**Background**

Builders of small electric model cars and crawlers need a spare steering and gear-shift servo. It is a three-wire hobby servo of the 17 g class: the receiver sends a pulse, and the output shaft turns to the matching angle and holds there. We plan 200,000 a year.

**Goals**

- Stall torque of 0.294 N m at 6 V, and 0.08 N m held without a time limit.
- Running speed of at least 600 deg/s at 6 V.
- Pulses of 1,000 to 2,000 µs turn the output 45° each way; pulses beyond that range reach at least 75° each way.
- Free play at the horn of no more than 2.5°.
- A jammed wheel for one minute does no damage.
- Steady with a horn and link of 20 g, the rod 10 mm from the axis.

**Constraints**

- Bracket: opening 28.5 by 13.7 mm with a slot for the lead at one end; two 4 mm screws on the centre line, 34.5 mm apart.
- At most 22 mm below the bracket's face, 16 mm above it and 45 mm long overall.
- At most 20 g with its lead.
- Output: standard 25-tooth, 5.9 mm horn spline, with a 2 mm self-tapping horn screw.
- Receiver: three 0.64 mm square pins at 2.54 mm pitch, supply in the middle; 4.8 to 6 V, at most 1 A.
- Lead at least 280 mm long.
- Use from −10 to 50 °C, in coarse dust, not under water.
- The maker has moulding, a toolroom, machining, presswork and electronics assembly, and buys from the usual suppliers of motors, sensors, gears, fasteners, cable and converted materials.

**Design reasoning**

**What the bracket leaves for the motor**

The opening is 13.7 mm wide. With two walls of about 1.2 mm, the inside is about 11 mm. A 16 mm motor is out. An N20 brushed motor, 12 mm across and 10 mm over its flats, fits with the flats toward the long walls. I could lay it along the case, but the first stage would then have to turn the drive through a right angle, and its mesh would depend on how far the motor is pushed in. Standing up, the 15 mm can leaves 7 mm of the 22 mm below the bracket for floor and deck, so it stands.

The winding gives 1.55 mN m at stall and 18,500 rpm at 4.8 V, so about 1.94 mN m and 23,100 rpm at 6 V. I allow 6% for lead and bridge and a train efficiency of 0.81. Torque then asks for a ratio of at least 0.294 / (0.00194 × 0.94 × 0.81) = 199. Speed allows at most 23,100 / 100 rpm = 231. I choose 209 to 1.

**Four stages on two pins**

Three equal stages would need about 5.9 to 1 each. At module 0.45, which the last stage needs for strength, an 8-tooth pinion would drive a 47-tooth wheel of 21 mm. That does not go into the case. Four stages keep every wheel between 10.3 and 10.7 mm: 9 to 50, 9 to 34, 8 to 29 and 8 to 22 teeth, with modules rising from 0.2 to 0.45.

Four stages in a row would add up to 25.55 mm of centre distances before the motor's and the last wheel's own radii, too long for 28.5 mm. So the train folds back. The first and third gears spin on one middle pin, 6.75 mm from the output. The second gear spins on a pin 6.45 mm further on, almost over the motor shaft. A hood over the motor pinion carries that gear and steadies the tip of its pin. Gears float 0.15 mm and pass the next wheel at 0.4 mm.

At stall the last mesh carries 0.294 / 0.00495 = 59 N. Over a 4.4 mm face, and 2.1 mm in the stage before, I estimate 70 MPa in the roots of the last two stages, 76 MPa with the play taken up. The motor can give 0.308 N m, which makes this 80 MPa. Damp glass-filled nylon breaks at about 80 to 90 MPa at 50 °C, so at worst no margin would be left. Brass gears would take more, but the four moulded gears weigh about 1.2 g; in brass they would add about 6 g and break the 20 g limit. I keep PA6-GF30 for the second, third and output gears, but make the faces of the last two stages a fifth wider, 5.28 and 2.52 mm. That gives 80 / 1.2 = 67 MPa and takes 1.3 mm more height. The first gear carries little load and has the finest teeth, so it is unfilled PA6, which fills them better. The motor comes with a brass pinion pressed on. All teeth have a 25° pressure angle and full round roots, and the pinions are shifted outward against undercut.

**Holding the output straight**

The link pulls with 0.294 / 0.01 = 29 N at the horn. Added to the tooth load at the worst angle for each bearing, this puts about 72 N on the upper bearing and 45 N on the lower one. The output turns slowly and only swings, so I use plain bearings. Above the wheel, a 6.0 mm journal runs in a 6.08 mm bore in the top case, with about 1.45 mm of full bearing length: 72 / (6 × 1.45) = 8.3 MPa.

The angle must be read at the output. A sensor further up the train would turn more than once over the travel and miss the play after it. So a 9 mm potentiometer with 210° of travel sits under the deck on the output's axis, its shaft keyed to the output gear by a flat. Its 1.5 mm steel shaft is also the lower journal. It runs in a closed ring 1.8 mm long at the top of a post, at 45 / (1.5 × 1.8) = 17 MPa, so the potentiometer's own bush is spared the tooth load. A lug under the gear meets stops at 90° each way; the controller goes no further than 85°.

The middle pin is a 1.5 mm hardened dowel. It sits only 1.35 mm deep in the top case, because the turret ends there. About 60 N reaches that socket, or 60 / (1.5 × 1.15) = 35 MPa after the chamfers of mouth and pin. Filled PBT takes roughly 100 MPa in compression at 50 °C, so this socket and both bearings bear a stall. The bearings' wear, which adds to the free play, isn't shown and needs an endurance run.

**Three case parts, one direction of assembly**

A two-part case would need a loose deck for the gears, and the lower ends of the shafts would depend on how that deck sat. I make the deck part of a middle case, with the gear well above and the motor room below, closed by a top case and a bottom cover. All three are PBT-GF30, which takes up little water and so holds its centres. At 200,000 a year they are injection moulded, as are the gears. That asks for draft (0.6° on most walls), walls near 1 mm and no undercuts. The turret's roof is 2.3 mm thick in its corners, because the last 1.3 mm of its room is cut only round the two gears that need it. Both pins are pressed into the top case, so one moulding sets the upper centres of the last three stages. The core pins for these bores are ground to size after the first shots.

Each seam is a half-lap with a 0.7 mm spigot, which locates the parts and keeps out coarse dust. Four 1.4 × 24 mm screws run from the bottom cover through the middle case into the top case, with about 3.6 mm of full thread there.

**Current, heat and wires**

The winding stalls at 0.9 A at 6 V, which is 5.4 W. In a 1.7 g rotor at roughly 0.4 J/gK that is 8 K/s, so a minute's jam would burn it. The controller therefore cuts the current to a third after 2 s. That leaves 0.3² × 6.7 Ω = 0.6 W.

The control board lies under the potentiometer, beside the motor. It holds the controller, a 1.8 A bridge and a 3.3 V regulator. The potentiometer's pins are soldered straight into it, and two thin wires go to the motor. A 10-bit reading would resolve 210 / 1,024 = 0.2°. The lead is a ribbon of three 1.2 mm cores. A 0.95 mm notch between middle case and cover squeezes it by a fifth and so clamps it. No wire crosses the moving joint.

**Building it upside down**

The top case lies in a nest. The pins are pressed in, then the output, third, second and first gears go on and are greased. The middle case follows; its four pegs find the top case before the pins reach their sockets. Then come the motor with a spot of glue, and the programmed board with potentiometer, lead and foam pad. Elastic glue holds the potentiometer's face to the deck. The motor wires are soldered, and the cover and screws close the case. Last, the three crimped contacts snap into the bought plug housing. To change a gear, one takes off the horn, takes out the screws and, with the cover held on, lifts off the top case; motor and wiring stay in place.

**Against the brief**

- Bracket: met. The body is 13.47 by 28.27 mm at its widest, so only 0.23 mm is free in all. The holes are 34.5 mm apart. At the ears the case is 28.0 mm long, which leaves (34.5 − 28.0) / 2 = 3.25 mm beside a screw's axis, and a 4 mm cap screw's head needs 3.5 mm. The top case is therefore hollowed there to 3.7 mm from the axis, from the ears right up to its top so that the head can pass. This leaves 0.7 mm of wall at the thinnest place, beside the output wheel. The head sits 0.1 mm deep in the ear.
- Size: met, with 19.6 mm below the bracket's face, 15.4 mm above and 40.4 mm overall.
- Mass: met, about 17.5 g with 3 g of lead.
- Stall torque: missed at 50 °C. At room temperature the motor and train give 0.308 N m by calculation, only 5% over the need, and the assumed efficiency has to be measured. Hot copper has 12% more resistance, which leaves 0.308 / 1.12 = 0.275 N m. The motor needs a winding of about a tenth less resistance, with the bridge limiting the cold current to 1 A. The teeth are to be tested at 50 °C.
- Speed: to be tested. The motor's free speed gives 660 deg/s at 6 V, before the friction of the gears.
- Holding 0.08 N m: to be tested. It needs about a quarter of the stall current.
- One-minute jam: to be tested.
- Travel: met, 45° for the standard pulses and 85° at most.
- Free play: estimated at 2.2°, to be tested.
- Steadiness with 20 g at 10 mm: to be tested. A much heavier free mass may shake within the play.
- Current: at stall, to be tested at −10 °C. It is 0.9 A at room temperature, but the cold copper has 12% less resistance; with the 6% for lead and bridge that makes about 0.9 × 0.94 / 0.88 = 0.96 A. The short peak when the motor reverses at full speed would miss the 1 A: its own voltage adds to the supply's, for nearly 2 × 0.9 = 1.8 A. The controller therefore brakes the motor by shorting its winding before driving it back. The braking current runs round through the bridge and not from the receiver, and the start from rest takes no more than a stall. This may cost some response; the peak is to be tested.
- Spline, horn screw and plug: met, with 25 teeth on 5.9 mm, a 1.6 mm pilot hole for the 2 mm screw, and three contacts for 0.64 mm pins at 2.54 mm, the supply in the middle. Lead: met, about 320 mm.
- Temperature and dust: to be tested. The lips are no water seal.
- Volume: met for the moulding; each moulded piece has its own tool, and even at a minute a shot one cavity needs 200,000 / 60 = 3,333 h a year. The assembly time is still to be worked out.

The main open point is the missing clutch. With the wider faces the teeth should bear a stall, but a hard crash or endless reversing stalls can break them. The buyer must be asked whether the cars have a servo saver in the linkage; if not, the output needs a slipping clutch.

design.py (build123d, millimetres) builds the pieces and their assembly, and ends with product, the parts list, where each made piece names the folder of its shop programs. Its other words: bodies: what moves as one, the first standing still; joins: how the copies of a body hold; joints: a tree, each at 0 in the pose drawn; stops: copies that meet at the end of a range; couples: gears, screws, belts and cables; cables: drawn only; order: each copy with the way it comes from, and how far; show: about six seconds of the product at work; yearly: how many are made in a year; spec: the ratings, loads, sizes and flows of such a product; drives: what moves each axis; tools: tool points with their payload; tolerances: datums, sizes and fits that matter, by piece. Part 1 of 2:

FILE: design.py
"""17 g hobby servo: three-part case, four spur stages, N20 motor, feedback potentiometer, control board and lead."""
import math

from build123d import *


# ---- Case. Heights count from the floor; the output end is +y.
CASE_W, CASE_L, CASE_R = 13.2, 28, 0.8  # at the upper seam
DRAFT = 0.6
WALL, FLOOR = 1.2, 1.0
SEAM_LOW, SEAM_HIGH, SEAM_GAP = 6.8, 19.6, 0.1
DECK_Z, TURRET_Z = 26.8, 30.8
TURRET_ROOM_Z = 28.5  # above this the turret is hollow only round its gears
STEP_Y, LOBE_R, LOBE_BLEND, LOBE_ROOT_R = 0.3, 3.9, 1.2, 0.3
BEVEL, EDGE_R = 0.7, 0.3
RING_D, RING_H, PIP_D, PIP_H, CROWN_DRAFT = 8.6, 0.4, 2.6, 0.5, 20
LABEL_W, LABEL_L, LABEL_Y, LABEL_DEEP, LABEL_R = 11.6, 7.6, -9.2, 0.15, 0.5
DIMPLE_D, DIMPLE_DEEP = 1.6, 0.15
EAR_SPAN, EAR_T, EAR_EDGE_R = 40.4, 1.8, 0.2
MOUNT_PITCH, MOUNT_D, MOUNT_SLOT = 34.5, 4.3, 2.2  # the two-screw mount of 17 g car servos
HEAD_ROOM_D, HEAD_SEAT = 7.4, 0.1  # room for the 7 mm heads of its screws
SKIRT, SPIGOT_H, SPIGOT_PLAY = 0.6, 0.7, 0.04  # half-lap at both seams
LEAD_IN, STOP_GAP = 0.2, 0.2
RIB, INSIDE_R, FLOOR_R = 0.9, 0.45, 0.25

# ---- Case screws
SCREW_D, SCREW_L, SCREW_HEAD_D, SCREW_HEAD_H = 1.4, 24, 2.7, 1.16
SCREW_X, SCREW_Y, RECESS_W = 4.9, 12.3, 0.35
CLEAR_D, PILOT_D, PILOT_DEEP, SCREW_POINT = 1.6, 1.1, 5.5, 1.1
COLUMN_R = 1.6
NOTCH_R, NOTCH_H = 1.5, 1.2

# ---- Gear train, 209 to 1. A stage: module, teeth of pinion and wheel, centre distance, backlash; then in modules the
# pinion's profile shift, the tooth thickness that it gains from the wheel, and its addendum
OUTPUT_CENTRES, SECOND_CENTRES, MOTOR_CENTRES = 6.75, 6.45, 5.9
STAGE_1 = (0.2, 9, 50, MOTOR_CENTRES, 0.04, 0.25, 0.2, 1.05)
STAGE_2 = (0.3, 9, 34, SECOND_CENTRES, 0.04, 0.35, 0.15, 1.0)
STAGE_3 = (0.35, 8, 29, SECOND_CENTRES, 0.04, 0.25, 0.05, 0.95)
STAGE_4 = (0.45, 8, 22, OUTPUT_CENTRES, 0.03, 0.2, 0.05, 0.98)
PRESSURE_ANGLE = 25
ROOT_CLEARANCE, ROOT_ROUND = 0.25, 0.45  # in modules
OUTPUT_Y = 7.3
MIDDLE_Y = OUTPUT_Y - OUTPUT_CENTRES
SECOND_Y, MOTOR_Y = MIDDLE_Y - SECOND_CENTRES, MIDDLE_Y - MOTOR_CENTRES
MIDDLE_PIN_D, MIDDLE_PIN_L, MIDDLE_PIN_TOP, MIDDLE_BOSS_D = 1.5, 13.8, 30.8, 3.2
SECOND_PIN_D, SECOND_PIN_L, SECOND_PIN_TOP, SECOND_BOSS_D = 1.0, 7, 26.0, 2.6
RUN_PLAY, PIN_PRESS, PIN_PLAY, PIN_SLOT, PIN_CHAMFER = 0.03, 0.01, 0.02, 0.12, 0.1
KNURL_RIDGES, KNURL_D, KNURL_L = 10, 1.08, 1.5
END_PLAY, PASS_GAP, TIP_GAP = 0.15, 0.4, 0.15  # each gear's float, and its room to the next wheel and to the case
PINION_Z, PINION_L, PINION_BORE = 17.5, 1.2, 0.985
GEAR1_Z, GEAR1_FACE, GEAR1_DISH_D, GEAR1_SEAT, GEAR1_HUB_D, GEAR1_HUB_H = 17.85, 0.8, 5.2, 0.45, 6.8, 1.25
GEAR2_FACE, GEAR2_DISH_D, GEAR2_SEAT = 1.2, 7.4, 0.4
GEAR3_FACE, GEAR3_HUB_D, GEAR3_DISH_DEEP = 2.52, 3.0, 0.5
WEB_T, RIM_T = 1.0, 1.2
GEAR2_Z = GEAR1_Z + GEAR1_HUB_H + PASS_GAP
GEAR3_Z = GEAR2_Z + GEAR2_FACE + PASS_GAP
OUTPUT_Z = GEAR3_Z + GEAR3_FACE + PASS_GAP

# ---- Output gear
OUTPUT_FACE, OUTPUT_TOP = 5.28, 35.0
JOURNAL_D, JOURNAL_PLAY, THRUST_D = 6.0, 0.08, 8.0
SPLINE_TEETH, SPLINE_D, SPLINE_ROOT_D, SPLINE_Z, SPLINE_BEVEL = 25, 5.9, 5.45, 31.3, 0.4  # standard 25T horn spline
HORN_PILOT_D, HORN_PILOT_DEEP = 1.6, 5.0  # for a 2 mm self-tapping horn screw
OUTPUT_HUB_D, KEY_DEEP, KEY_PLAY = 3.8, 3.6, 0.02  # keyed to the potentiometer by a flat
BEAD_R, BEAD_CRUSH = 0.3, 0.1
TRAVEL, DRIVEN_TRAVEL = 90, 85  # each way to the stops, and as far as the controller goes; pulses of 1 to 2 ms give 45
LUG_ANGLE, LUG_R, LUG_H, LUG_GAP = 40, 4.0, 1.8, 0.3

# ---- Gear deck of the middle case
PLATE_Z, PLATE_T = 16.8, 0.8
HOOD_Z, HOOD_T, HOOD_TAPER, SHUT_OFF = 18.95, 0.8, 15, 3
POST_D, POST_BEARING_L, POST_RELIEF_D = 4.4, 1.8, 1.8
STOP_W, STOP_Y0, STOP_Y1 = 10.5, 4.4, 8.6
PEG_D, PEG_FOOT_W, PEG_FOOT_L, PEG_FOOT_R, PEG_PLAY = 1.2, 1.9, 2.4, 0.8, 0.08
PARTITION_DEEP = 7.6

# ---- Motor: N20 can, with a short shaft and its tags laid over
MOTOR_D, MOTOR_FLATS, MOTOR_L, MOTOR_PLAY = 12, 10, 15, 0.05
MOTOR_BOSS_D, MOTOR_SEAT_D, MOTOR_BOSS_H, MOTOR_REAR_H, MOTOR_CAP_T = 4, 4.02, 0.5, 0.8, 1.0
MOTOR_SHAFT_D, MOTOR_HOLE_D, MOTOR_HOLE_PITCH, MOTOR_TAG_PITCH = 1.0, 1.4, 8.5, 7.1
TAG_W, TAG_T, MOTOR_TAG_H = 1.0, 0.2, 0.7
ARMATURE_D, ARMATURE_L, ARMATURE_Z, AIR_GAP, COMMUTATOR_D, POLES = 7.4, 8.5, -10.5, 0.2, 2.4, 3
MOTOR_RIB_PITCH, END_RIB_PITCH, MOTOR_REST_X = 4.4, 3.6, 3.7
MOTOR_RELIEF_W, MOTOR_RELIEF_L, MOTOR_CAP_GAP = 5, 10, 0.3

# ---- Potentiometer
POT_D, POT_H, POT_KEY_W, POT_KEY_L, POT_FOOT_D, POT_TRAVEL = 9, 3.8, 5.4, 4.7, 1.2, 210
POT_SHAFT_D, POT_FLAT, POT_BUSH_PLAY, POT_BUSH_L = 1.5, 1.15, 0.05, 2.8
POT_PIN_X, POT_PIN_PITCH, POT_PIN_W, POT_PIN_T, POT_PIN_L = 4.3, 1.6, 0.45, 0.25, 1.5

# ---- Control board and its pad
BOARD_W, BOARD_Y0, BOARD_Y1, BOARD_T, BOARD_Z = 10.8, 1.4, 12.8, 0.8, 7.5
BOARD_PLAY, LEDGE_X, LEDGE_YS = 0.15, 5.0, (4.6, 9.0)
BOARD_NOTCH_R, BOARD_CORNER_R, WIRE_HOLE_D = 1.8, 0.4, 0.7
POT_HOLES = [(POT_PIN_X, OUTPUT_Y + k * POT_PIN_PITCH) for k in (1, 0, -1)]
MOTOR_HOLES = [(x, 2.6) for x in (0.1, 3.1)]
LEAD_PAD_PITCH, LEAD_PAD_Y = 1.4, 11.2
PAD_W, PAD_L, PAD_T, PAD_R, PAD_Y, PAD_SQUEEZE = 6, 4, 2, 0.5, 6.8, 0.65

# ---- Lead and plug
CORE_D = 1.2
LEAD_GAP = 0.95  # the notch squeezes the insulation by a fifth
WIRE_D, WIRE_BEND = 0.5, 2.1  # the two motor wires
PLUG_L, PLUG_W, PLUG_T, PLUG_PITCH = 14, 7.9, 2.6, 2.54
PLUG_ROOM, PLUG_MOUTH, PLUG_FRONT, GRIP_L, GRIP_T = 1.7, 0.9, 0.7, 4.5, 2.8
WINDOW_X, WINDOW_L, LATCH_L, LATCH_W, LATCH_BARB = 5.5, 6.0, 3.5, 0.9, 0.4
CRIMP_X, CRIMP_L, CONTACT_T, CONTACT_PLAY = 1.0, 3.5, 0.2, 0.05
PLUG_AT, PLUG_YAW, PLUG_RISE, PLUG_ROLL = (30, 46.5, 15), -12, 32, -24
LEAD_WAY = [  # centre of the ribbon, and its roll from standing on edge
    (1.5, 24.5, 5, 75), (3.5, 34.5, 3.5, 60), (6, 44, 3.5, 55), (10.5, 50.5, 7, 50), (15, 57, 9, 45), (19.5, 63.5, 9.5, 45),
    (24, 69, 10, 45), (29, 70, 11.5, 35), (32, 66.5, 14.5, 0), (33, 60, 17, -35), (29.5, 52, 18, -45), (22, 43.5, 18, -45),
    (15.5, 38, 17.5, -45), (11, 37, 15.5, -30), (7, 41, 12.5, 0), (6, 47.5, 9, 30), (8, 53, 6.5, 45), (12, 57, 4.5, 40),
    (20.5, 58, 4, 35), (28.5, 56, 4.5, 30), (35.5, 47.5, 5.5, 5), (36, 37.5, 6, 0), (30.5, 28.5, 6, 0), (21, 26.5, 6, 0),
    (14, 28.5, 6, 0), (9, 32.5, 6, 5), (8.5, 39, 6, 35), (13, 46.5, 5, 45), (18.5, 53, 3, 40), (25, 54.5, 2, 35),
    (31, 50, 2, 20), (32.5, 42, 2, 10), (30, 33.5, 2, 0), (25.5, 28, 2, 0), (18.5, 28, 2, 0), (13, 32.5, 3, 0),
    (11, 36, 6.5, 5), (11.5, 40.5, 11, 25), (15, 45, 12, 50), (20.5, 48, 12, 75),
]

SLOPE = math.tan(math.radians(DRAFT))
SCREWS = [(sx * SCREW_X, sy * SCREW_Y) for sy in (-1, 1) for sx in (-1, 1)]
PLATE_TOP, TRAIN_TOP, GEAR2_TOP = PLATE_Z + PLATE_T, OUTPUT_Z + OUTPUT_FACE, OUTPUT_Z - END_PLAY
MIDDLE_PIN_FLOOR = MIDDLE_PIN_TOP - MIDDLE_PIN_L - 2 * END_PLAY
DECK_CEILING, TURRET_CEILING = DECK_Z - WALL, TURRET_Z - FLOOR
LOW = (Align.CENTER, Align.CENTER, Align.MIN)
UP, DOWN = [0, 0, 1], [0, 0, -1]


def level(z):
    return Plane.XY.offset(z)


def case_size(z, inset=0.0):
    """Width and length of the case at a height. It is widest at the lower seam."""
    grow = 2 * (SLOPE * (SEAM_HIGH - SEAM_LOW - abs(z - SEAM_LOW)) - inset)
    return CASE_W + grow, CASE_L + grow


def case_outline(z, inset=0.0):
    with BuildSketch() as outline:
        RectangleRounded(*case_size(z, inset), max(CASE_R - inset, EDGE_R))
    return outline.sketch


def corners(radius):
    """Four corner patches that reach this far inward from the screws."""
    reach = 3 * radius
    with BuildSketch() as patches:
        with Locations(*[(x + math.copysign(reach - radius, x), y + math.copysign(reach - radius, y)) for x, y in SCREWS]):
            RectangleRounded(2 * reach, 2 * reach, radius)
    return patches.sketch


def room_outline(z, column=COLUMN_R):
    """The inside of the case between its walls and screw columns."""
    with BuildSketch() as room:
        add(case_outline(z, WALL))
        add(corners(column), mode=Mode.SUBTRACT)
        width, length = case_size(z, WALL)
        fillet([v for v in room.vertices() if math.isclose(abs(v.X), width / 2, abs_tol=1e-6) or math.isclose(abs(v.Y), length / 2, abs_tol=1e-6)], INSIDE_R)
    return room.sketch


def hollow(outline, mouth, end):
    """A drafted room from its mouth to its rounded end, above or below, to be taken from a piece."""
    way = Vector(0, 0, end - mouth).normalized()
    with BuildPart() as room:
        with BuildSketch(level(mouth)):
            add(outline)
        extrude(amount=abs(end - mouth), dir=way)
        draft([f for f in room.faces() if abs(f.normal_at().Z) < 0.5], Plane((0, 0, mouth), z_dir=way), DRAFT)
        fillet(room.faces().sort_by(Axis((0, 0, 0), way))[-1].edges(), FLOOR_R)
    return room.part


def lead_notch():
    with BuildSketch() as notch:
        with Locations((0, CASE_L / 2)):
            Rectangle(3 * CORE_D + STOP_GAP, 3 * WALL)
    return notch.sketch


def polar(radius, angle):
    return radius * math.cos(math.radians(angle)), radius * math.sin(math.radians(angle))


def sector(inner, outer, start, end):
    with BuildSketch() as shape:
        Circle(outer)
        Circle(inner, mode=Mode.SUBTRACT)
        Polygon((0, 0), *[polar(2 * outer, start + (end - start) * k / 4) for k in range(5)], align=None, mode=Mode.INTERSECT)
    return shape.sketch


def socket(diameter, depth, lead_in=LEAD_IN):
    """A hole along +z with a chamfered mouth, to be taken from a piece."""
    with BuildPart() as hole:
        Cylinder(diameter / 2, depth, align=LOW)
        Cone(diameter / 2 + lead_in, diameter / 2, lead_in, align=LOW)
    return hole.part


def socket_down(diameter, depth, lead_in=LEAD_IN):
    """The same hole along -z."""
    return socket(diameter, depth, lead_in).rotate(Axis.X, 180)


def gear_shift(stage, wheel):
    """Profile shift in modules. The wheel takes what the centre distance leaves."""
    module, small, large, centres, _, shift, _, _ = stage
    return centres / module - (small + large) / 2 - shift if wheel else shift


def gear_radii(stage, wheel):
    """Root and tip radius of a stage's pinion or wheel."""
    module, small, large, *_, addendum = stage
    pitch = module * ((large if wheel else small) / 2 + gear_shift(stage, wheel))
    return pitch - (1 + ROOT_CLEARANCE) * module, pitch + module * (1 if wheel else addendum)


def wheel_room(stage):
    return gear_radii(stage, True)[1] + TIP_GAP


def gear_outline(stage, wheel, toward):
    """Involute teeth with full round roots. A pinion turns a tooth, and a wheel a gap, toward its mate."""
    module, small, large, _, backlash, _, gain, _ = stage
    teeth, gain = (large, -gain) if wheel else (small, gain)
    root, tip = gear_radii(stage, wheel)
    alpha = math.radians(PRESSURE_ANGLE)
    base = module * teeth / 2 * math.cos(alpha)
    thickness = module * (math.pi / 2 + 2 * gear_shift(stage, wheel) * math.tan(alpha) + gain) - backlash / 2

    def half_angle(radius):
        roll = math.acos(min(base / radius, 1))
        return math.degrees(thickness / (module * teeth) + math.tan(alpha) - alpha - math.tan(roll) + roll)

    pitch, gullet = 360 / teeth, root + ROOT_ROUND * module
    foot = max(base, gullet)
    arcs = [(0, 0.45, 1)] if wheel else [(0, 0.1, 0.3), (0.3, 0.6, 1)]  # a pinion's flank is curved more, and takes two arcs
    with BuildLine() as tooth:
        for side in (-1, 1):
            for shares in arcs:
                ThreePointArc(*[polar(r, side * half_angle(r)) for r in (foot + (tip - foot) * share for share in shares)])
            if foot > gullet:
                Line(polar(gullet, side * half_angle(foot)), polar(foot, side * half_angle(foot)))
        ThreePointArc(*[polar(tip, side * half_angle(tip)) for side in (-1, 0, 1)])
        ThreePointArc(polar(gullet, half_angle(foot)), polar(root, pitch / 2), polar(gullet, pitch - half_angle(foot)))
    with BuildSketch() as outline:
        make_face([edge.rotate(Axis.Z, toward + (k + wheel / 2) * pitch) for k in range(teeth) for edge in tooth.edges()])
    return outline.sketch


def keyed_outline(grow=0.0):
    """The potentiometer's shaft with its flat."""
    with BuildSketch() as outline:
        Circle(POT_SHAFT_D / 2 + grow)
        with Locations((0, POT_SHAFT_D / 2 - POT_FLAT - grow)):
            Rectangle(2 * POT_SHAFT_D, POT_SHAFT_D, align=(Align.CENTER, Align.MAX), mode=Mode.SUBTRACT)
    return outline.sketch


def crown(diameter, height):
    """A low round pad with a rounded edge."""
    with BuildPart() as pad:
        with BuildSketch():
            Circle(diameter / 2)
        extrude(amount=height, taper=CROWN_DRAFT)
        fillet(pad.edges().group_by(Axis.Z)[-1], EDGE_R)
    return pad.part


def make_top_case():
    with BuildPart() as case:
        with BuildSketch(level(SEAM_HIGH)):
            add(case_outline(SEAM_HIGH))
        extrude(amount=TURRET_Z - SEAM_HIGH, taper=DRAFT)
        fillet(case.edges().group_by(Axis.Z)[-1], EDGE_R)
        # the low deck leaves the turret and its bevelled lobe standing
        with BuildSketch(level(DECK_Z)) as step:
            with Locations((0, STEP_Y)):
                Rectangle(2 * CASE_W, CASE_L, align=(Align.CENTER, Align.MAX))
            with Locations((0, MIDDLE_Y)):
                Circle(LOBE_R, mode=Mode.SUBTRACT)
            fillet([v for v in step.vertices() if abs(v.X) < CASE_W / 2], LOBE_BLEND)
        extrude(amount=TURRET_Z - DECK_Z - BEVEL, taper=-DRAFT, mode=Mode.SUBTRACT)
        with BuildSketch(level(TURRET_Z - BEVEL)):
            add(step.sketch_local)
            offset(amount=SLOPE * (TURRET_Z - DECK_Z - BEVEL))
        extrude(amount=BEVEL, taper=-45, mode=Mode.SUBTRACT)
        deck = case.faces().filter_by(Plane.XY).filter_by_position(Axis.Z, DECK_Z - EDGE_R, DECK_Z + EDGE_R)[0]
        fillet([e for e in deck.edges() if e.center().Y > MOTOR_Y], LOBE_ROOT_R)
        deck = case.faces().filter_by(Plane.XY).filter_by_position(Axis.Z, DECK_Z - EDGE_R / 3, DECK_Z + EDGE_R / 3)[0]
        fillet([e for e in deck.edges() if e.center().Y < MOTOR_Y], EDGE_R)
        # mounting ears with their keyholes, and a radius at each root
        with BuildPart() as ears:
            with BuildSketch(level(SEAM_HIGH)):
                RectangleRounded(CASE_W, EAR_SPAN, CASE_R)
            extrude(amount=EAR_T, taper=DRAFT)
            fillet(ears.edges().group_by(Axis.Z)[-1], EAR_EDGE_R)
        with BuildSketch(level(SEAM_HIGH)):
            with GridLocations(0, MOUNT_PITCH, 1, 2):
                Circle(MOUNT_D / 2)
            with GridLocations(0, EAR_SPAN, 1, 2):
                Rectangle(MOUNT_SLOT, EAR_SPAN - MOUNT_PITCH)
        extrude(amount=EAR_T, taper=-DRAFT, mode=Mode.SUBTRACT)
        for turn in (0, 180):
            with BuildSketch(Plane.YZ.rotated((0, 0, turn))):
                with Locations((case_size(SEAM_HIGH + EAR_T)[1] / 2 + EDGE_R, SEAM_HIGH + EAR_T + EDGE_R)):
                    Rectangle(2 * EDGE_R, 2 * EDGE_R, align=Align.MAX)
                    Circle(EDGE_R, mode=Mode.SUBTRACT)
            extrude(amount=CASE_W / 2 - CASE_R, both=True)
        # the ends are hollowed from the ears to the top, so that the mounting screws' heads can pass
        seat = SEAM_HIGH + EAR_T - HEAD_SEAT
        with Locations((0, 0, seat)), GridLocations(0, MOUNT_PITCH, 1, 2):
            Cone(HEAD_ROOM_D / 2, HEAD_ROOM_D / 2 + SLOPE * (OUTPUT_TOP - seat), OUTPUT_TOP - seat, align=LOW, mode=Mode.SUBTRACT)
        # ring round the output, pip over the middle pin, label recess with its dimple
        with Locations((0, OUTPUT_Y, TURRET_Z)):
            add(crown(RING_D, RING_H))
        with Locations((0, MIDDLE_Y, TURRET_Z)):
            add(crown(PIP_D, PIP_H))
        with BuildSketch(level(DECK_Z)):
            with Locations((0, LABEL_Y)):
                RectangleRounded(LABEL_W, LABEL_L, LABEL_R)
        extrude(amount=-LABEL_DEEP, taper=SHUT_OFF, mode=Mode.SUBTRACT)
        with Locations((0, LABEL_Y, DECK_Z - LABEL_DEEP - DIMPLE_DEEP)):
            Cone(DIMPLE_D / 2 - DIMPLE_DEEP, DIMPLE_D / 2, DIMPLE_DEEP, align=LOW, mode=Mode.SUBTRACT)
        # gear room
        add(hollow(room_outline(SEAM_HIGH), SEAM_HIGH, DECK_CEILING), mode=Mode.SUBTRACT)
        with BuildSketch(mode=Mode.PRIVATE) as turret:
            add(room_outline(SEAM_HIGH))
            with Locations((0, STEP_Y + WALL)):
                Rectangle(CASE_W, CASE_L, align=(Align.CENTER, Align.MAX), mode=Mode.SUBTRACT)
            with Locations((0, MIDDLE_Y)):
                Circle(LOBE_R - WALL)
        add(hollow(turret.sketch, SEAM_HIGH, TURRET_ROOM_Z), mode=Mode.SUBTRACT)
        # room for the third gear's pinion up to the ceiling; the output gear's is scalloped below
        pinion_room, pinion_h = gear_radii(STAGE_4, False)[1] + TIP_GAP, TURRET_CEILING - OUTPUT_Z
        with Locations((0, MIDDLE_Y, OUTPUT_Z)):
            Cone(pinion_room + SLOPE * pinion_h, pinion_room, pinion_h, align=LOW, mode=Mode.SUBTRACT)
        with BuildSketch(level(SEAM_HIGH)):
            add(case_outline(SEAM_HIGH, SKIRT))
        extrude(amount=SPIGOT_H, taper=DRAFT, mode=Mode.SUBTRACT)
        # the walls are scalloped round the wheels
        for y, stage, end in ((SECOND_Y, STAGE_2, GEAR3_Z), (MIDDLE_Y, STAGE_3, OUTPUT_Z), (OUTPUT_Y, STAGE_4, TURRET_CEILING)):
            with Locations((0, y, SEAM_HIGH)):
                Cone(wheel_room(stage) + SLOPE * (end - SEAM_HIGH), wheel_room(stage), end - SEAM_HIGH, align=LOW, mode=Mode.SUBTRACT)
        # a thrust boss over each gear
        for y, ceiling, gear_top, diameter in ((SECOND_Y, DECK_CEILING, GEAR2_TOP, SECOND_BOSS_D), (MIDDLE_Y, TURRET_CEILING, TRAIN_TOP, MIDDLE_BOSS_D),
                                               (OUTPUT_Y, TURRET_CEILING, TRAIN_TOP, THRUST_D)):
            with BuildSketch(level(ceiling)):
                with Locations((0, y)):
                    Circle(diameter / 2)
            extrude(amount=gear_top + END_PLAY - ceiling, taper=SHUT_OFF)
        for y, gear_top, diameter, end in ((SECOND_Y, GEAR2_TOP, SECOND_PIN_D, SECOND_PIN_TOP), (MIDDLE_Y, TRAIN_TOP, MIDDLE_PIN_D, MIDDLE_PIN_TOP)):
            with Locations((0, y, gear_top + END_PLAY)):
                add(socket(diameter - PIN_PRESS, end - gear_top - END_PLAY, PIN_CHAMFER), mode=Mode.SUBTRACT)
        # the output's upper bearing, and pilot holes for the case screws
        with Locations((0, OUTPUT_Y, TRAIN_TOP + END_PLAY)):
            add(socket(JOURNAL_D + JOURNAL_PLAY, OUTPUT_TOP - TRAIN_TOP, EDGE_R), mode=Mode.SUBTRACT)
        for x, y in SCREWS:
            with Locations((x, y, SEAM_HIGH + SPIGOT_H)):
                add(socket(PILOT_D, PILOT_DEEP + (TURRET_Z - DECK_Z) * (y > STEP_Y)), mode=Mode.SUBTRACT)
    return case.part


def make_middle_case():
    top, mouth = SEAM_HIGH + SPIGOT_H, SEAM_LOW + SPIGOT_H
    motor_end = MOTOR_Y + MOTOR_D / 2 + MOTOR_PLAY
    with BuildPart() as case:
        with BuildSketch(level(SEAM_LOW)):
            add(case_outline(SEAM_LOW))
        extrude(amount=SEAM_HIGH - SEAM_GAP - SEAM_LOW, taper=DRAFT)
        with BuildSketch(level(SEAM_HIGH - SEAM_GAP)):
            add(case_outline(SEAM_HIGH - SEAM_GAP, SKIRT + SPIGOT_PLAY))
        extrude(amount=SPIGOT_H + SEAM_GAP, taper=DRAFT)
        chamfer(case.edges().group_by(Axis.Z)[-1], LEAD_IN / 2)
        # gear well above the plate, motor room below it
        add(hollow(room_outline(SEAM_HIGH), top, PLATE_TOP), mode=Mode.SUBTRACT)
        add(hollow(room_outline(SEAM_LOW), SEAM_LOW, PLATE_Z), mode=Mode.SUBTRACT)
        scallop_z = GEAR2_Z - PASS_GAP
        with Locations((0, SECOND_Y, scallop_z)):
            Cone(wheel_room(STAGE_2), wheel_room(STAGE_2) + SLOPE * (top - scallop_z), top - scallop_z, align=LOW, mode=Mode.SUBTRACT)
        # the output gear's post, in a bridge from wall to wall; the ends of the groove round it stop the gear's lug
        stop_top, sweep = OUTPUT_Z - LUG_GAP, TRAVEL + LUG_ANGLE / 2
        for width, height in ((CASE_W - SKIRT - WALL, top), (STOP_W, stop_top)):
            with BuildSketch(level(PLATE_TOP)):
                with Locations((0, STOP_Y0)):
                    Rectangle(width, STOP_Y1 - STOP_Y0, align=(Align.CENTER, Align.MIN))
            extrude(amount=height - PLATE_TOP, taper=DRAFT)
        with BuildSketch(level(stop_top)):
            with Locations((0, OUTPUT_Y)):
                add(sector(POST_D / 2 - LUG_GAP, LUG_R + LUG_GAP, 90 - sweep, 90 + sweep))
        extrude(amount=PLATE_TOP - stop_top, taper=DRAFT, mode=Mode.SUBTRACT)
        with Locations((0, OUTPUT_Y, PLATE_TOP)):
            Cone(POST_D / 2, POST_D / 2 - SLOPE * (OUTPUT_Z - PLATE_TOP), OUTPUT_Z - PLATE_TOP, align=LOW)
        with Locations((0, MIDDLE_Y, PLATE_TOP)):
            Cone(wheel_room(STAGE_3) - SLOPE * (GEAR3_Z - PLATE_TOP), wheel_room(STAGE_3) + SLOPE * (OUTPUT_Z - GEAR3_Z), OUTPUT_Z - PLATE_TOP,
                 align=LOW, mode=Mode.SUBTRACT)
        # four pegs find the corners of the top case before the gear pins reach their sockets
        peg_x, peg_y = (side - PEG_PLAY - PEG_D / 2 for side in (CASE_W / 2 - WALL, SCREW_Y - COLUMN_R))
        shoulder = stop_top - EDGE_R
        with BuildSketch(level(PLATE_TOP)):
            with GridLocations(2 * (peg_x - PEG_FOOT_R) + PEG_FOOT_W, 2 * (peg_y - PEG_FOOT_R) + PEG_FOOT_L, 2, 2):
                RectangleRounded(PEG_FOOT_W, PEG_FOOT_L, PEG_FOOT_R)
        extrude(amount=top - PLATE_TOP, taper=DRAFT)
        for diameter, foot, height, taper in ((PEG_D, top, shoulder, DRAFT), (PEG_D - 2 * SLOPE * (shoulder - top), shoulder, stop_top, 45)):
            with BuildSketch(level(foot)):
                with GridLocations(2 * peg_x, 2 * peg_y, 2, 2):
                    Circle(diameter / 2)
            extrude(amount=height - foot, taper=taper)
        # ribs that hold the motor by its flats and ends
        rib_w = CASE_W / 2 - SKIRT - MOTOR_FLATS / 2 - MOTOR_PLAY
        with BuildSketch(level(PLATE_Z)):
            with Locations((0, MOTOR_Y)), GridLocations(MOTOR_FLATS + 2 * MOTOR_PLAY + rib_w, MOTOR_RIB_PITCH, 2, 2):
                Rectangle(rib_w, RIB)
            with Locations((0, SKIRT - CASE_L / 2)), GridLocations(END_RIB_PITCH, 0, 2, 1):
                Rectangle(RIB, CASE_L / 2 - SKIRT + MOTOR_Y - MOTOR_D / 2 + 2 * MOTOR_PLAY, align=(Align.CENTER, Align.MIN))
        extrude(amount=mouth - PLATE_Z, taper=DRAFT)
        with BuildSketch(level(PLATE_Z)):
            with Locations((0, motor_end)):
                Rectangle(CASE_W - 2 * SKIRT, FLOOR, align=(Align.CENTER, Align.MIN))
        extrude(amount=-PARTITION_DEEP, taper=DRAFT)
        # ledges just above the board, and its end stops
        ledge_w = CASE_W / 2 - SKIRT - LEDGE_X
        for ys, foot in ((LEDGE_YS, BOARD_Z + BOARD_T + STOP_GAP), ([BOARD_Y0 - BOARD_PLAY - RIB / 2], mouth)):
            with BuildSketch(level(PLATE_Z)):
                with Locations(*[(0, y) for y in ys]), GridLocations(2 * LEDGE_X + ledge_w, 0, 2, 1):
                    Rectangle(ledge_w, RIB)
            extrude(amount=foot - PLATE_Z, taper=DRAFT)
        with BuildSketch(level(SEAM_LOW)):
            add(case_outline(SEAM_LOW, SKIRT))
        extrude(amount=SPIGOT_H, taper=DRAFT, mode=Mode.SUBTRACT)
        # upper half of the lead's notch
        with BuildSketch(level(SEAM_LOW + LEAD_GAP / 2)):
            add(lead_notch())
        extrude(amount=-LEAD_GAP / 2, taper=-SHUT_OFF, mode=Mode.SUBTRACT)
        # hood over the motor pinion, which carries the second gear and steadies the tip of its pin
        hood_r, gear2_seat, gear1_seat = MOTOR_SEAT_D / 2, GEAR2_Z + GEAR2_SEAT, GEAR1_Z + GEAR1_SEAT
        with BuildSketch(level(PLATE_TOP)):
            with Locations((0, MOTOR_Y)):
                Circle(hood_r + RIB)
        extrude(amount=HOOD_Z + HOOD_T - PLATE_TOP, taper=HOOD_TAPER)
        with BuildSketch(level(HOOD_Z + HOOD_T)):
            with Locations((0, SECOND_Y)):
                Circle(SECOND_BOSS_D / 2)
        extrude(amount=gear2_seat - HOOD_Z - HOOD_T, taper=SHUT_OFF)
        with BuildSketch(level(PLATE_TOP)):
            with Locations((0, MIDDLE_Y)):
                Circle(wheel_room(STAGE_1))
        extrude(amount=gear2_seat - PLATE_TOP, taper=-DRAFT, mode=Mode.SUBTRACT)
        with Locations((0, MOTOR_Y, PLATE_Z)):
            add(socket(2 * hood_r, PLATE_T, LEAD_IN / 2), mode=Mode.SUBTRACT)
        with BuildSketch(level(PLATE_TOP)):
            with Locations((0, MOTOR_Y)):
                Circle(hood_r)
        extrude(amount=HOOD_Z - PLATE_TOP, taper=HOOD_TAPER, mode=Mode.SUBTRACT)
        # the pin's slot takes up the error between the two cases; the teeth press the pin into its far end
        for grow, depth, taper in ((0, gear2_seat - HOOD_Z, 0), (END_PLAY, END_PLAY, 45)):
            with BuildSketch(level(gear2_seat)):
                with Locations((0, SECOND_Y + PIN_SLOT / 2)):
                    SlotCenterToCenter(PIN_SLOT, SECOND_PIN_D + PIN_PLAY + 2 * grow, rotation=90)
            extrude(amount=-depth, taper=taper, mode=Mode.SUBTRACT)
        # boss of the middle pin; its socket ends on the partition
        with BuildSketch(level(PLATE_TOP)):
            with Locations((0, MIDDLE_Y)):
                Circle(MIDDLE_BOSS_D / 2)
        extrude(amount=gear1_seat - PLATE_TOP, taper=SHUT_OFF)
        with Locations((0, MIDDLE_Y, gear1_seat)):
            add(socket_down(MIDDLE_PIN_D + PIN_PLAY, gear1_seat - MIDDLE_PIN_FLOOR), mode=Mode.SUBTRACT)
        # the output's lower bearing, a closed ring right under the gear; below it the shaft is free
        with Locations((0, OUTPUT_Y, PLATE_Z)):
            add(socket(POT_SHAFT_D + RUN_PLAY, OUTPUT_Z - PLATE_Z, 2 * LEAD_IN), mode=Mode.SUBTRACT)
            Cone(POST_RELIEF_D / 2, (POT_SHAFT_D + RUN_PLAY) / 2, OUTPUT_Z - POST_BEARING_L - PLATE_Z, align=LOW, mode=Mode.SUBTRACT)
        # holes for the case screws
        with Locations(*[(x, y, mouth) for x, y in SCREWS]):
            Cone(CLEAR_D / 2 + SLOPE * (top - mouth), CLEAR_D / 2, top - mouth, align=LOW, mode=Mode.SUBTRACT)
    return case.part


def make_bottom_cover():
    rim, top = SEAM_LOW - SEAM_GAP, SEAM_LOW + SPIGOT_H
    with BuildPart() as cover:
        with BuildSketch(level(rim)):
            add(case_outline(rim))
        extrude(amount=-rim, taper=DRAFT)
        fillet(cover.edges().group_by(Axis.Z)[0], EDGE_R)
        with BuildSketch(level(rim)):
            add(case_outline(rim, SKIRT + SPIGOT_PLAY))
        extrude(amount=top - rim, taper=DRAFT)
        chamfer(cover.edges().group_by(Axis.Z)[-1], LEAD_IN / 2)
        # the room inside steps in round the screw notches
        add(hollow(room_outline(SEAM_LOW), top, NOTCH_H + RIB), mode=Mode.SUBTRACT)
        add(hollow(room_outline(SEAM_LOW, NOTCH_R + RIB), top, FLOOR), mode=Mode.SUBTRACT)
        with BuildSketch(level(FLOOR)):  # relief under the motor's rear boss and tags
            with Locations((0, MOTOR_Y)):
                SlotOverall(MOTOR_RELIEF_L, MOTOR_RELIEF_W, rotation=90)
        extrude(amount=PLATE_Z - MOTOR_L - MOTOR_REAR_H - STOP_GAP - FLOOR, taper=HOOD_TAPER, mode=Mode.SUBTRACT)
        cap_floor = PLATE_Z - MOTOR_L - STOP_GAP
        with BuildSketch(level(cap_floor)):  # the steps stand back from the motor's end cap
            with Locations((0, MOTOR_Y)):
                Circle(MOTOR_D / 2 + MOTOR_CAP_GAP)
                Rectangle(MOTOR_FLATS, CASE_L, mode=Mode.INTERSECT)
        extrude(amount=NOTCH_H + RIB - cap_floor, taper=-SHUT_OFF, mode=Mode.SUBTRACT)
        with BuildSketch(level(NOTCH_H)):
            add(corners(NOTCH_R))
        extrude(amount=-NOTCH_H, taper=-DRAFT, mode=Mode.SUBTRACT)
        with Locations(*[(x, y, NOTCH_H) for x, y in SCREWS]):
            Cone(CLEAR_D / 2, CLEAR_D / 2 + SLOPE * (top - NOTCH_H), top - NOTCH_H, align=LOW, mode=Mode.SUBTRACT)
        # stops just under the motor's end cap and under the board's edges, and a cross rib under the pad
        root = FLOOR - FLOOR_R
        motor_ys = [MOTOR_Y + k * MOTOR_RIB_PITCH / 2 for k in (-1, 1)]
        for x, ys, underside in ((MOTOR_REST_X, motor_ys, PLATE_Z - MOTOR_L), (LEDGE_X, LEDGE_YS, BOARD_Z)):
            rest_w = CASE_W / 2 - SKIRT - x
            with BuildSketch(level(root)):
                with Locations(*[(0, y) for y in ys]), GridLocations(2 * x + rest_w, 0, 2, 1):
                    Rectangle(rest_w, RIB)
            extrude(amount=underside - STOP_GAP - root, taper=DRAFT)
        with BuildSketch(level(root)):
            with Locations((0, PAD_Y)):
                Rectangle(CASE_W - 2 * SKIRT, FLOOR)
        extrude(amount=BOARD_Z - PAD_T + PAD_SQUEEZE - root, taper=DRAFT)
        # the notch that clamps the lead
        with BuildSketch(level(SEAM_LOW - LEAD_GAP / 2)):
            add(lead_notch())
        extrude(amount=SPIGOT_H + LEAD_GAP / 2, taper=-SHUT_OFF, mode=Mode.SUBTRACT)
    return cover.part


def make_motor_pinion():
    with BuildPart() as pinion:
        with BuildSketch():
            add(gear_outline(STAGE_1, False, 0))
        extrude(amount=PINION_L)
        add(socket(PINION_BORE, PINION_L, PIN_CHAMFER), mode=Mode.SUBTRACT)
    return pinion.part


def make_gear_1():
    # Wheel of stage 1 and pinion of stage 2; the dish takes the middle pin's boss and the gate mark
    height = GEAR3_Z - GEAR1_Z
    with BuildPart() as gear:
        with BuildSketch():
            add(gear_outline(STAGE_1, True, 270))
        extrude(amount=GEAR1_FACE)
        with BuildSketch(level(GEAR1_FACE)):
            Circle(GEAR1_HUB_D / 2)
        extrude(amount=GEAR1_HUB_H - GEAR1_FACE, taper=HOOD_TAPER)
        with BuildSketch(level(GEAR1_HUB_H)):
            add(gear_outline(STAGE_2, False, 270))
        extrude(amount=height - GEAR1_HUB_H)
        Cone(GEAR1_DISH_D / 2, (GEAR1_DISH_D - LEAD_IN) / 2, GEAR1_SEAT, align=LOW, mode=Mode.SUBTRACT)
        with Locations((0, 0, height)):
            add(socket_down(MIDDLE_PIN_D + RUN_PLAY, height, PIN_CHAMFER), mode=Mode.SUBTRACT)
    return gear.part


def make_gear_2():
    # Wheel of stage 2 and pinion of stage 3; the dish takes the hood and the gate mark
    height = GEAR2_TOP - GEAR2_Z
    with BuildPart() as gear:
        with BuildSketch():
            add(gear_outline(STAGE_2, True, 90))
        extrude(amount=GEAR2_FACE)
        with BuildSketch(level(GEAR2_FACE)):
            add(gear_outline(STAGE_3, False, 90))
        extrude(amount=height - GEAR2_FACE)
        Cone(GEAR2_DISH_D / 2, (GEAR2_DISH_D - LEAD_IN) / 2, GEAR2_SEAT, align=LOW, mode=Mode.SUBTRACT)
        with Locations((0, 0, height)):
            add(socket_down(SECOND_PIN_D + RUN_PLAY, height), mode=Mode.SUBTRACT)
    return gear.part


def make_gear_3():
    # Wheel of stage 3 and pinion of stage 4, on a hub that rides on the first gear; the dish takes the gate mark
    height = TRAIN_TOP - GEAR3_Z
    with BuildPart() as gear:
        with BuildSketch():
            add(gear_outline(STAGE_3, True, 270))
        extrude(amount=GEAR3_FACE)
        with BuildSketch(level(GEAR3_FACE)):
            add(gear_outline(STAGE_4, False, 90))
        extrude(amount=height - GEAR3_FACE)
        with BuildSketch():
            Circle(gear_radii(STAGE_3, True)[0] - RIM_T)
            Circle(GEAR3_HUB_D / 2, mode=Mode.SUBTRACT)
        extrude(amount=GEAR3_DISH_DEEP, taper=SHUT_OFF, mode=Mode.SUBTRACT)
        with Locations((0, 0, height)):
            add(socket_down(MIDDLE_PIN_D + RUN_PLAY, height), mode=Mode.SUBTRACT)
    return gear.part


def make_output_gear():
    spline_foot, top = SPLINE_Z - OUTPUT_Z, OUTPUT_TOP - OUTPUT_Z
    with BuildPart() as gear:
        # the splined end, bevelled to lead the horn on
        half = 180 / SPLINE_TEETH
        with BuildSketch(level(spline_foot)):
            Polygon(*[polar(d / 2, (2 * k + share) * half) for k in range(SPLINE_TEETH)
                      for d, share in ((SPLINE_D, -0.25), (SPLINE_D, 0.25), (SPLINE_ROOT_D, 0.8), (SPLINE_ROOT_D, 1.2))], align=None)
        extrude(amount=top - spline_foot)
        with Locations((0, 0, spline_foot)):
            Cone(SPLINE_D / 2 - SPLINE_BEVEL + top - spline_foot, SPLINE_D / 2 - SPLINE_BEVEL, top - spline_foot, align=LOW, mode=Mode.INTERSECT)
        # wheel and journal
        with BuildSketch():
            add(gear_outline(STAGE_4, True, 270))
        extrude(amount=OUTPUT_FACE)
        Cylinder(JOURNAL_D / 2, spline_foot, align=LOW)
        # the stop lug under the wheel, and coring all round but for the lug's root
        with BuildSketch():
            add(sector(POST_D / 2 + LUG_GAP, LUG_R, 90 - LUG_ANGLE / 2, 90 + LUG_ANGLE / 2))
        extrude(amount=-LUG_H, taper=DRAFT)
        with BuildSketch():
            add(sector(OUTPUT_HUB_D / 2, gear_radii(STAGE_4, True)[0] - RIM_T, 90 + LUG_ANGLE, 450 - LUG_ANGLE))
        extrude(amount=OUTPUT_FACE - WEB_T, taper=SHUT_OFF, mode=Mode.SUBTRACT)
        # the keyed bore; a crushed bead holds flat against flat, so that the feedback has no play
        with BuildSketch():
            add(keyed_outline(KEY_PLAY))
            with Locations((0, POT_SHAFT_D / 2 + BEAD_R - BEAD_CRUSH)):
                Circle(BEAD_R, mode=Mode.SUBTRACT)
        extrude(amount=KEY_DEEP, mode=Mode.SUBTRACT)
        Cone(POT_SHAFT_D / 2 + LEAD_IN, POT_SHAFT_D / 2 - 2 * LEAD_IN, 3 * LEAD_IN, align=LOW, mode=Mode.SUBTRACT)
        with Locations((0, 0, top)):
            add(socket_down(HORN_PILOT_D, HORN_PILOT_DEEP), mode=Mode.SUBTRACT)
    return gear.part


def make_board():
    with BuildPart() as board:
        with BuildSketch() as outline:
            with Locations((0, BOARD_Y0)):
                Rectangle(BOARD_W, BOARD_Y1 - BOARD_Y0, align=(Align.CENTER, Align.MIN))
            add(corners(BOARD_NOTCH_R), mode=Mode.SUBTRACT)
            # the corners beside the screw columns clear the case's inside radii
            fillet([v for v in outline.vertices() if v.Y > OUTPUT_Y and (math.isclose(abs(v.X), BOARD_W / 2) or math.isclose(v.Y, BOARD_Y1))], BOARD_CORNER_R)
        extrude(amount=BOARD_T)
        with Locations(*POT_HOLES, *MOTOR_HOLES):
            Hole(WIRE_HOLE_D / 2)
    return board.part


def make_pad():
    # Foam pad that insulates the board's underside and holds it up under the potentiometer
    with BuildPart() as pad:
        with BuildSketch():
            RectangleRounded(PAD_W, PAD_L, PAD_R)
        extrude(amount=PAD_T)
    return pad.part


def make_motor():
    # The can with its magnets and end cap, its face on z = 0
    with BuildPart() as motor:
        with BuildSketch():
            Circle(MOTOR_D / 2)
            Rectangle(MOTOR_FLATS, MOTOR_D, mode=Mode.INTERSECT)
        extrude(amount=-MOTOR_L)
        fillet(motor.edges().group_by(Axis.Z)[-1], EDGE_R)
        with GridLocations(0, MOTOR_HOLE_PITCH, 1, 2):
            Hole(MOTOR_HOLE_D / 2, MOTOR_HOLE_D)
        with Locations((0, 0, -MOTOR_L - MOTOR_REAR_H)):
            Cylinder(MOTOR_BOSS_D / 2, MOTOR_REAR_H + MOTOR_L + MOTOR_BOSS_H, align=LOW)
        with Locations((0, 0, -MOTOR_L - MOTOR_TAG_H)), GridLocations(0, MOTOR_TAG_PITCH, 1, 2):
            Box(TAG_W, TAG_T, MOTOR_TAG_H, align=LOW)
            Box(TAG_W, TAG_W, TAG_T, align=LOW)
        with Locations((0, 0, -MOTOR_L)):
            Cylinder((MOTOR_SHAFT_D + MOTOR_PLAY) / 2, MOTOR_L + MOTOR_BOSS_H, align=LOW, mode=Mode.SUBTRACT)
        with Locations((0, 0, MOTOR_CAP_T - MOTOR_L)):
            Cylinder(ARMATURE_D / 2 + AIR_GAP, MOTOR_L - MOTOR_CAP_T - MOTOR_HOLE_D - AIR_GAP, align=LOW, mode=Mode.SUBTRACT)
    return motor.part


def make_motor_rotor():
    # Three-pole armature, commutator and shaft
    with BuildPart() as rotor:
        with BuildSketch(level(ARMATURE_Z)):
            Circle(ARMATURE_D / 2)
            with PolarLocations(ARMATURE_D / 2, POLES):
                SlotOverall(ARMATURE_D / 2, TAG_W, mode=Mode.SUBTRACT)
        extrude(amount=ARMATURE_L)
        with BuildSketch(level(ARMATURE_Z)):
            Circle(COMMUTATOR_D / 2)
        extrude(amount=MOTOR_CAP_T + AIR_GAP - MOTOR_L - ARMATURE_Z)
        with Locations((0, 0, MOTOR_PLAY - MOTOR_L)):
            Cylinder(MOTOR_SHAFT_D / 2, MOTOR_L - MOTOR_PLAY + PINION_Z + PINION_L - PLATE_Z, align=LOW)
        chamfer(rotor.edges().group_by(Axis.Z)[-1], LEAD_IN / 2)
    return rotor.part


def make_potentiometer():
    # The body, with its face on z = 0. It stands on the board by a foot under its shaft and three shouldered pins
    board_top = BOARD_Z + BOARD_T - PLATE_Z
    with BuildPart() as pot:
        with BuildSketch():
            Circle(POT_D / 2)
            Rectangle(POT_KEY_L, POT_KEY_W, align=(Align.MIN, Align.CENTER))
        extrude(amount=-POT_H)
        chamfer(pot.edges().group_by(Axis.Z)[-1], LEAD_IN)
        Hole((POT_SHAFT_D + POT_BUSH_PLAY) / 2, POT_BUSH_L)
        with Locations((0, 0, board_top)):
            Cylinder(POT_FOOT_D / 2, -POT_H - board_top, align=LOW)
        with Locations(*[(x, y - OUTPUT_Y, board_top) for x, y in POT_HOLES]):
            Box(POT_PIN_T, TAG_W, -POT_H - board_top, align=LOW)
            Box(POT_PIN_T, POT_PIN_W, POT_PIN_L, align=(Align.CENTER, Align.CENTER, Align.MAX))
    return pot.part


def make_potentiometer_shaft():
    foot, flat = POT_BUSH_PLAY - POT_BUSH_L, OUTPUT_Z - PLATE_Z
    with BuildPart() as shaft:
        with Locations((0, 0, foot)):
            Cylinder(POT_SHAFT_D / 2, flat - foot, align=LOW)
        with BuildSketch(level(flat)):
            add(keyed_outline())
        extrude(amount=KEY_DEEP - PASS_GAP)
        chamfer(shaft.edges().group_by(Axis.Z)[-1], LEAD_IN)
    return shaft.part


def make_pin(diameter, length):
    with BuildPart() as pin:
        Cylinder(diameter / 2, length, align=LOW)
        chamfer(pin.edges().filter_by(GeomType.CIRCLE), PIN_CHAMFER)
    return pin.part


def make_second_pin():
    # A straight knurl anchors it in the top case
    ridge = KNURL_D - SECOND_PIN_D
    with BuildPart() as pin:
        add(make_pin(SECOND_PIN_D, SECOND_PIN_L))
        with BuildSketch(level(SECOND_PIN_L - 2 * LEAD_IN)):
            with PolarLocations(KNURL_D / 2 - ridge, KNURL_RIDGES):
                RegularPolygon(ridge, 4)
        extrude(amount=-KNURL_L)
    return pin.part


def make_case_screw():
    with BuildPart() as screw:
        Cylinder(SCREW_HEAD_D / 2, SCREW_HEAD_H, align=LOW)
        fillet(screw.edges().group_by(Axis.Z)[-1], SCREW_HEAD_H / 2)
        with Locations((0, 0, SCREW_POINT - SCREW_L)):
            Cylinder(SCREW_D / 2, SCREW_L - SCREW_POINT, align=LOW)
        with Locations((0, 0, -SCREW_L)):
            Cone(SCREW_D / 8, SCREW_D / 2, SCREW_POINT, align=LOW)
        with BuildSketch(level(SCREW_HEAD_H)):
            Rectangle(SCREW_D, RECESS_W)
            Rectangle(RECESS_W, SCREW_D)
        extrude(amount=-SCREW_HEAD_H / 2, mode=Mode.SUBTRACT)
    return screw.part


def make_plug():
    """Three-way servo socket housing, 2.54 mm pitch, for 0.64 mm square pins; the mouth is toward +x."""
    with BuildPart() as plug:
        Box(PLUG_L, PLUG_W, PLUG_T, align=(Align.MIN, Align.CENTER, Align.CENTER))
        chamfer(plug.edges().filter_by(Axis.X).group_by(Axis.Z)[0], EDGE_R)  # keys the plug in the receiver
        with Locations((0, 0, PLUG_T / 2)):
            Box(GRIP_L, PLUG_W, GRIP_T, align=(Align.MIN, Align.CENTER, Align.MAX))
        with GridLocations(0, PLUG_PITCH, 1, 3):
            Box(PLUG_L - PLUG_FRONT, PLUG_ROOM, PLUG_ROOM, align=(Align.MIN, Align.CENTER, Align.CENTER), mode=Mode.SUBTRACT)
            Box(PLUG_L, PLUG_MOUTH, PLUG_MOUTH, align=(Align.MIN, Align.CENTER, Align.CENTER), mode=Mode.SUBTRACT)
        with BuildSketch(Plane.YZ.offset(PLUG_L)):
            with GridLocations(PLUG_PITCH, 0, 3, 1):
                Rectangle(PLUG_MOUTH + 2 * EDGE_R, PLUG_MOUTH + 2 * EDGE_R)
        extrude(amount=-EDGE_R, taper=45, mode=Mode.SUBTRACT)
        # a window round each latch tongue
        with BuildSketch(level(PLUG_T / 2)):
            with Locations((WINDOW_X, 0)), GridLocations(0, PLUG_PITCH, 1, 3):
                Rectangle(WINDOW_L, PLUG_ROOM, align=(Align.MIN, Align.CENTER))
                Rectangle(LATCH_L, LATCH_W, align=(Align.MIN, Align.CENTER), mode=Mode.SUBTRACT)
        extrude(amount=-PLUG_T / 2, mode=Mode.SUBTRACT)
        with Locations((WINDOW_X + LATCH_L, 0, PLUG_ROOM / 2)), GridLocations(0, PLUG_PITCH, 1, 3):
            Box(LATCH_W, LATCH_W, LATCH_BARB, align=(Align.MAX, Align.CENTER, Align.MAX))
    return plug.part


def make_contact():
    """Crimp socket: a barrel on the core, a strip, and the box that takes the pin."""
    side, box_x = PLUG_ROOM - CONTACT_PLAY, WINDOW_X + LATCH_L + CONTACT_PLAY
    along = (Align.MIN, Align.CENTER, Align.CENTER)
    with BuildPart() as contact:
        with BuildSketch(Plane.YZ.offset(CRIMP_X)):
            Circle(side / 2)
            Circle(CORE_D / 2, mode=Mode.SUBTRACT)
        extrude(amount=CRIMP_L)
        with Locations((CRIMP_X, 0, -side / 2)):
            Box(box_x - CRIMP_X, LATCH_W, CONTACT_T, align=(Align.MIN, Align.CENTER, Align.MIN))
        with Locations((box_x, 0, 0)):
            Box(PLUG_L - PLUG_FRONT - box_x, side, side, align=along)
            Box(PLUG_L, side - 2 * CONTACT_T, side - 2 * CONTACT_T, align=along, mode=Mode.SUBTRACT)
    return contact.part


PLUG_PLACE = Pos(PLUG_AT) * Rot(Z=PLUG_YAW) * Rot(Y=-PLUG_RISE) * Rot(X=PLUG_ROLL)


def cable(diameter, colour, stations):
    return {"d": diameter, "finish": f"{colour} plastic",
            "through": [["case", [round(v, 2) for v in at], [round(v, 3) for v in Vector(*way).normalized()]] for at, way in stations]}

def lead_core(side, colour):
    """One core of the ribbon, from its pad under the board through the notch to its contact. Side 1 is the signal's."""
    plug = Plane(PLUG_PLACE)
    notch = Vector(0, CASE_L / 2, SEAM_LOW)
    centres = [notch, *[Vector(row[:3]) for row in LEAD_WAY], plug.origin]
    stations = [((-side * LEAD_PAD_PITCH, LEAD_PAD_Y, BOARD_Z - CORE_D / 2), (0, 1, 0)), (notch - Vector(side * CORE_D, 0, 0), (0, 1, 0))]
    for before, here, after, row in zip(centres, centres[1:], centres[2:], LEAD_WAY):
        way = ((after - here).normalized() + (here - before).normalized()).normalized()
        left = Vector(UP).cross(way).normalized()
        upright, flat = polar(side * CORE_D, row[3])
        stations.append((here + way.cross(left) * upright + left * flat, way))
    stations += [(plug.from_local_coords((x, side * PLUG_PITCH, 0)), plug.x_dir) for x in (0, CRIMP_X + CRIMP_L)]
    return cable(CORE_D, colour, stations)


def motor_wire(hole, colour, far):
    """Down from the board and under the end cap, to the near tag or round the rear boss to the far one."""
    (x, y), z = hole, PLATE_Z - MOTOR_L - MOTOR_TAG_H + (WIRE_D + TAG_T / 2) / 2
    stations = [((x, y, BOARD_Z), DOWN), ((x, y, z + WIRE_BEND), DOWN), ((x, y - WIRE_BEND, z), (0, -1, 0))]
    if far:
        tag_y = MOTOR_Y - MOTOR_TAG_PITCH / 2
        stations += [((x, tag_y + x - TAG_W / 2, z), (0, -1, 0)), ((TAG_W / 2, tag_y, z), (-1, 0, 0))]
    else:
        stations += [((x, MOTOR_Y + (MOTOR_TAG_PITCH + TAG_W) / 2, z), (0, -1, 0))]
    return cable(WIRE_D, colour, stations)


if __name__ == "__main__":
    screw, contact = make_case_screw(), make_contact()
    assembly = Compound(children=[
        Location((0, 0, 0)) * make_middle_case(),  # Middle case-1
        Location((0, 0, 0)) * make_top_case(),  # Top case-1
        Location((0, 0, 0)) * make_bottom_cover(),  # Bottom cover-1
        Location((0, MOTOR_Y, PLATE_Z)) * make_motor(),  # Motor-1
        Location((0, MOTOR_Y, PLATE_Z)) * make_motor_rotor(),  # Motor rotor-1
        Location((0, MOTOR_Y, PINION_Z), (0, 0, 90)) * make_motor_pinion(),  # Motor pinion-1
        Location((0, MIDDLE_Y, MIDDLE_PIN_TOP - MIDDLE_PIN_L)) * make_pin(MIDDLE_PIN_D, MIDDLE_PIN_L),  # Middle pin-1
        Location((0, SECOND_Y, SECOND_PIN_TOP - SECOND_PIN_L)) * make_second_pin(),  # Second pin-1
        Location((0, MIDDLE_Y, GEAR1_Z)) * make_gear_1(),  # First gear-1
        Location((0, SECOND_Y, GEAR2_Z)) * make_gear_2(),  # Second gear-1
        Location((0, MIDDLE_Y, GEAR3_Z)) * make_gear_3(),  # Third gear-1
        Location((0, OUTPUT_Y, OUTPUT_Z)) * make_output_gear(),  # Output gear-1
        Location((0, OUTPUT_Y, PLATE_Z)) * make_potentiometer(),  # Potentiometer-1
        Location((0, OUTPUT_Y, PLATE_Z)) * make_potentiometer_shaft(),  # Potentiometer shaft-1
        Location((0, 0, BOARD_Z)) * make_board(),  # Control board-1
        Location((0, PAD_Y, BOARD_Z - PAD_T)) * make_pad(),  # Insulating pad-1
        *[Location((x, y, NOTCH_H), (180, 0, 0)) * screw for x, y in SCREWS],  # Case screw
        PLUG_PLACE * make_plug(),  # Plug housing-1
        *[PLUG_PLACE * Location((0, k * PLUG_PITCH, 0)) * contact for k in (-1, 0, 1)],  # Socket contact
    ])

MOTOR = "brushed DC motor N20, 4.8 to 6 V, 18500 rpm and 1.55 mN m stall at 4.8 V, 0.9 A stall at 6 V, short 1 mm shaft"
PINION = f"brass motor pinion, module {STAGE_1[0]}, {STAGE_1[1]} teeth, {PRESSURE_ANGLE} deg, 1 mm press bore"  # ordered with the motor, whose maker fits it
POTENTIOMETER = f"servo potentiometer 9 mm with board pins, 5k linear carbon track, {POT_TRAVEL} deg, {POT_SHAFT_D} mm steel shaft with flat"
CONTACTS = [f"Socket contact-{k}" for k in (1, 2, 3)]


def gear_hinge(name, y, z):
    return {"name": name, "type": "hinge", "on": "case", "moves": name, "at": [0, y, z], "axis": UP}


def centre(y, z):
    """A shaft's seat, placed from the middle pin's, and held close by cutting the mould steel-safe and trimming it after the first shots."""
    return {"at": [0, y, z], "position": 0.11}


def bore(y, z):
    """The bore for a steel pin. Its core pin is ground to size after the first shots, so that no gear binds and no socket splits."""
    return {"at": [0, y, z], "size": [-0.02, 0.045]}


def mesh(stage, fast, slow, pinion, wheel):
    return {"follows": fast, "drive": slow, "ratio": -stage[2] / stage[1], "between": [pinion, wheel]}


product = {
    "name": "17 g hobby RC servo",
    "yearly": 200000,
    "pieces": {
        "Middle case": {"folder": "middle_case", "material": "PBT-GF30", "finish": "black plastic"},
        "Top case": {"folder": "top_case", "material": "PBT-GF30", "finish": "black plastic"},
        "Bottom cover": {"folder": "bottom_cover", "material": "PBT-GF30", "finish": "black plastic"},
        "Motor pinion": {"bought": PINION, "material": "brass C360", "finish": "brass", "grams": 0.02},
        "First gear": {"folder": "gear_1", "material": "PA6", "finish": "white plastic"},
        "Second gear": {"folder": "gear_2", "material": "PA6-GF30", "finish": "white plastic"},
        "Third gear": {"folder": "gear_3", "material": "PA6-GF30", "finish": "white plastic"},
        "Output gear": {"folder": "output_gear", "material": "PA6-GF30", "finish": "white plastic"},
        "Control board": {"folder": "control_board", "material": "FR4", "finish": "green plastic"},
        "Insulating pad": {"folder": "insulating_pad", "material": "foam", "finish": "dark grey foam"},
        "Motor": {"bought": MOTOR, "material": "steel", "finish": "zinc steel", "grams": 3.3},
        "Motor rotor": {"bought": MOTOR, "material": "steel", "finish": "copper", "grams": 1.7},
        "Potentiometer": {"bought": POTENTIOMETER, "material": "PBT-GF30", "finish": "#2e7d4f plastic", "grams": 0.6},
        "Potentiometer shaft": {"bought": POTENTIOMETER, "material": "steel", "finish": "steel", "grams": 0.17},
        "Middle pin": {"bought": f"hardened dowel pin {MIDDLE_PIN_D} x {MIDDLE_PIN_L}, ground, length 0 to -0.1", "material": "bearing steel 100Cr6", "finish": "steel", "grams": 0.19},
        "Second pin": {"bought": f"hardened gear axle {SECOND_PIN_D:g} x {SECOND_PIN_L}, ground, one end knurled, length 0 to -0.1", "material": "bearing steel 100Cr6", "finish": "steel", "grams": 0.04},
        "Case screw": {"bought": f"TAPPING {SCREW_D}x{SCREW_L}", "finish": "blackened steel"},
        "Plug housing": {"bought": "JR servo plug housing, 3 ways, 2.54 mm pitch, 3 A", "material": "PA6", "finish": "black plastic", "grams": 0.2},
        "Socket contact": {"bought": "crimp socket contact for 0.64 mm square pins, 3 A, gold plated", "material": "phosphor bronze", "finish": "gold", "grams": 0.07},
    },
    "bodies": {
        "case": ["Middle case-1"],
        "output": ["Output gear-1", "Potentiometer shaft-1"],
        "third gear": ["Third gear-1"],
        "second gear": ["Second gear-1"],
        "first gear": ["First gear-1"],
        "rotor": ["Motor rotor-1", "Motor pinion-1"],
    },
    "joins": [
        ["Motor pinion-1", "Motor rotor-1", "press"],
        ["Motor-1", "Middle case-1", "glue"],
        ["Potentiometer-1", "Control board-1", "solder"],
        # The potentiometer has no pocket: its shaft centres it, and elastic glue on its face then keeps it from turning
        ["Potentiometer-1", "Middle case-1", "glue"],
        # The bead in the keyed bore is drawn as it is before the shaft crushes it
        ["Output gear-1", "Potentiometer shaft-1", "press"],
        # The middle pin is a light press, and is trapped between the floors of its two sockets
        ["Middle pin-1", "Top case-1", "press"],
        ["Second pin-1", "Top case-1", "press"],
        ["Insulating pad-1", "Control board-1", "glue"],  # by its own adhesive backing
        *[[name, "Plug housing-1", "snap"] for name in CONTACTS],
    ],
    "joints": [
        {**gear_hinge("output", OUTPUT_Y, OUTPUT_Z), "range": [-TRAVEL, TRAVEL]},
        gear_hinge("third gear", MIDDLE_Y, GEAR3_Z),
        gear_hinge("second gear", SECOND_Y, GEAR2_Z),
        gear_hinge("first gear", MIDDLE_Y, GEAR1_Z),
        gear_hinge("rotor", MOTOR_Y, PLATE_Z),
    ],
    "stops": [{"joint": "output", "at": end, "between": ["Output gear-1", "Middle case-1"]} for end in (-TRAVEL, TRAVEL)],
    "couples": [
        mesh(STAGE_4, "third gear", "output", "Third gear-1", "Output gear-1"),
        mesh(STAGE_3, "second gear", "third gear", "Second gear-1", "Third gear-1"),
        mesh(STAGE_2, "first gear", "second gear", "First gear-1", "Second gear-1"),
        mesh(STAGE_1, "rotor", "first gear", "Motor pinion-1", "First gear-1"),
    ],
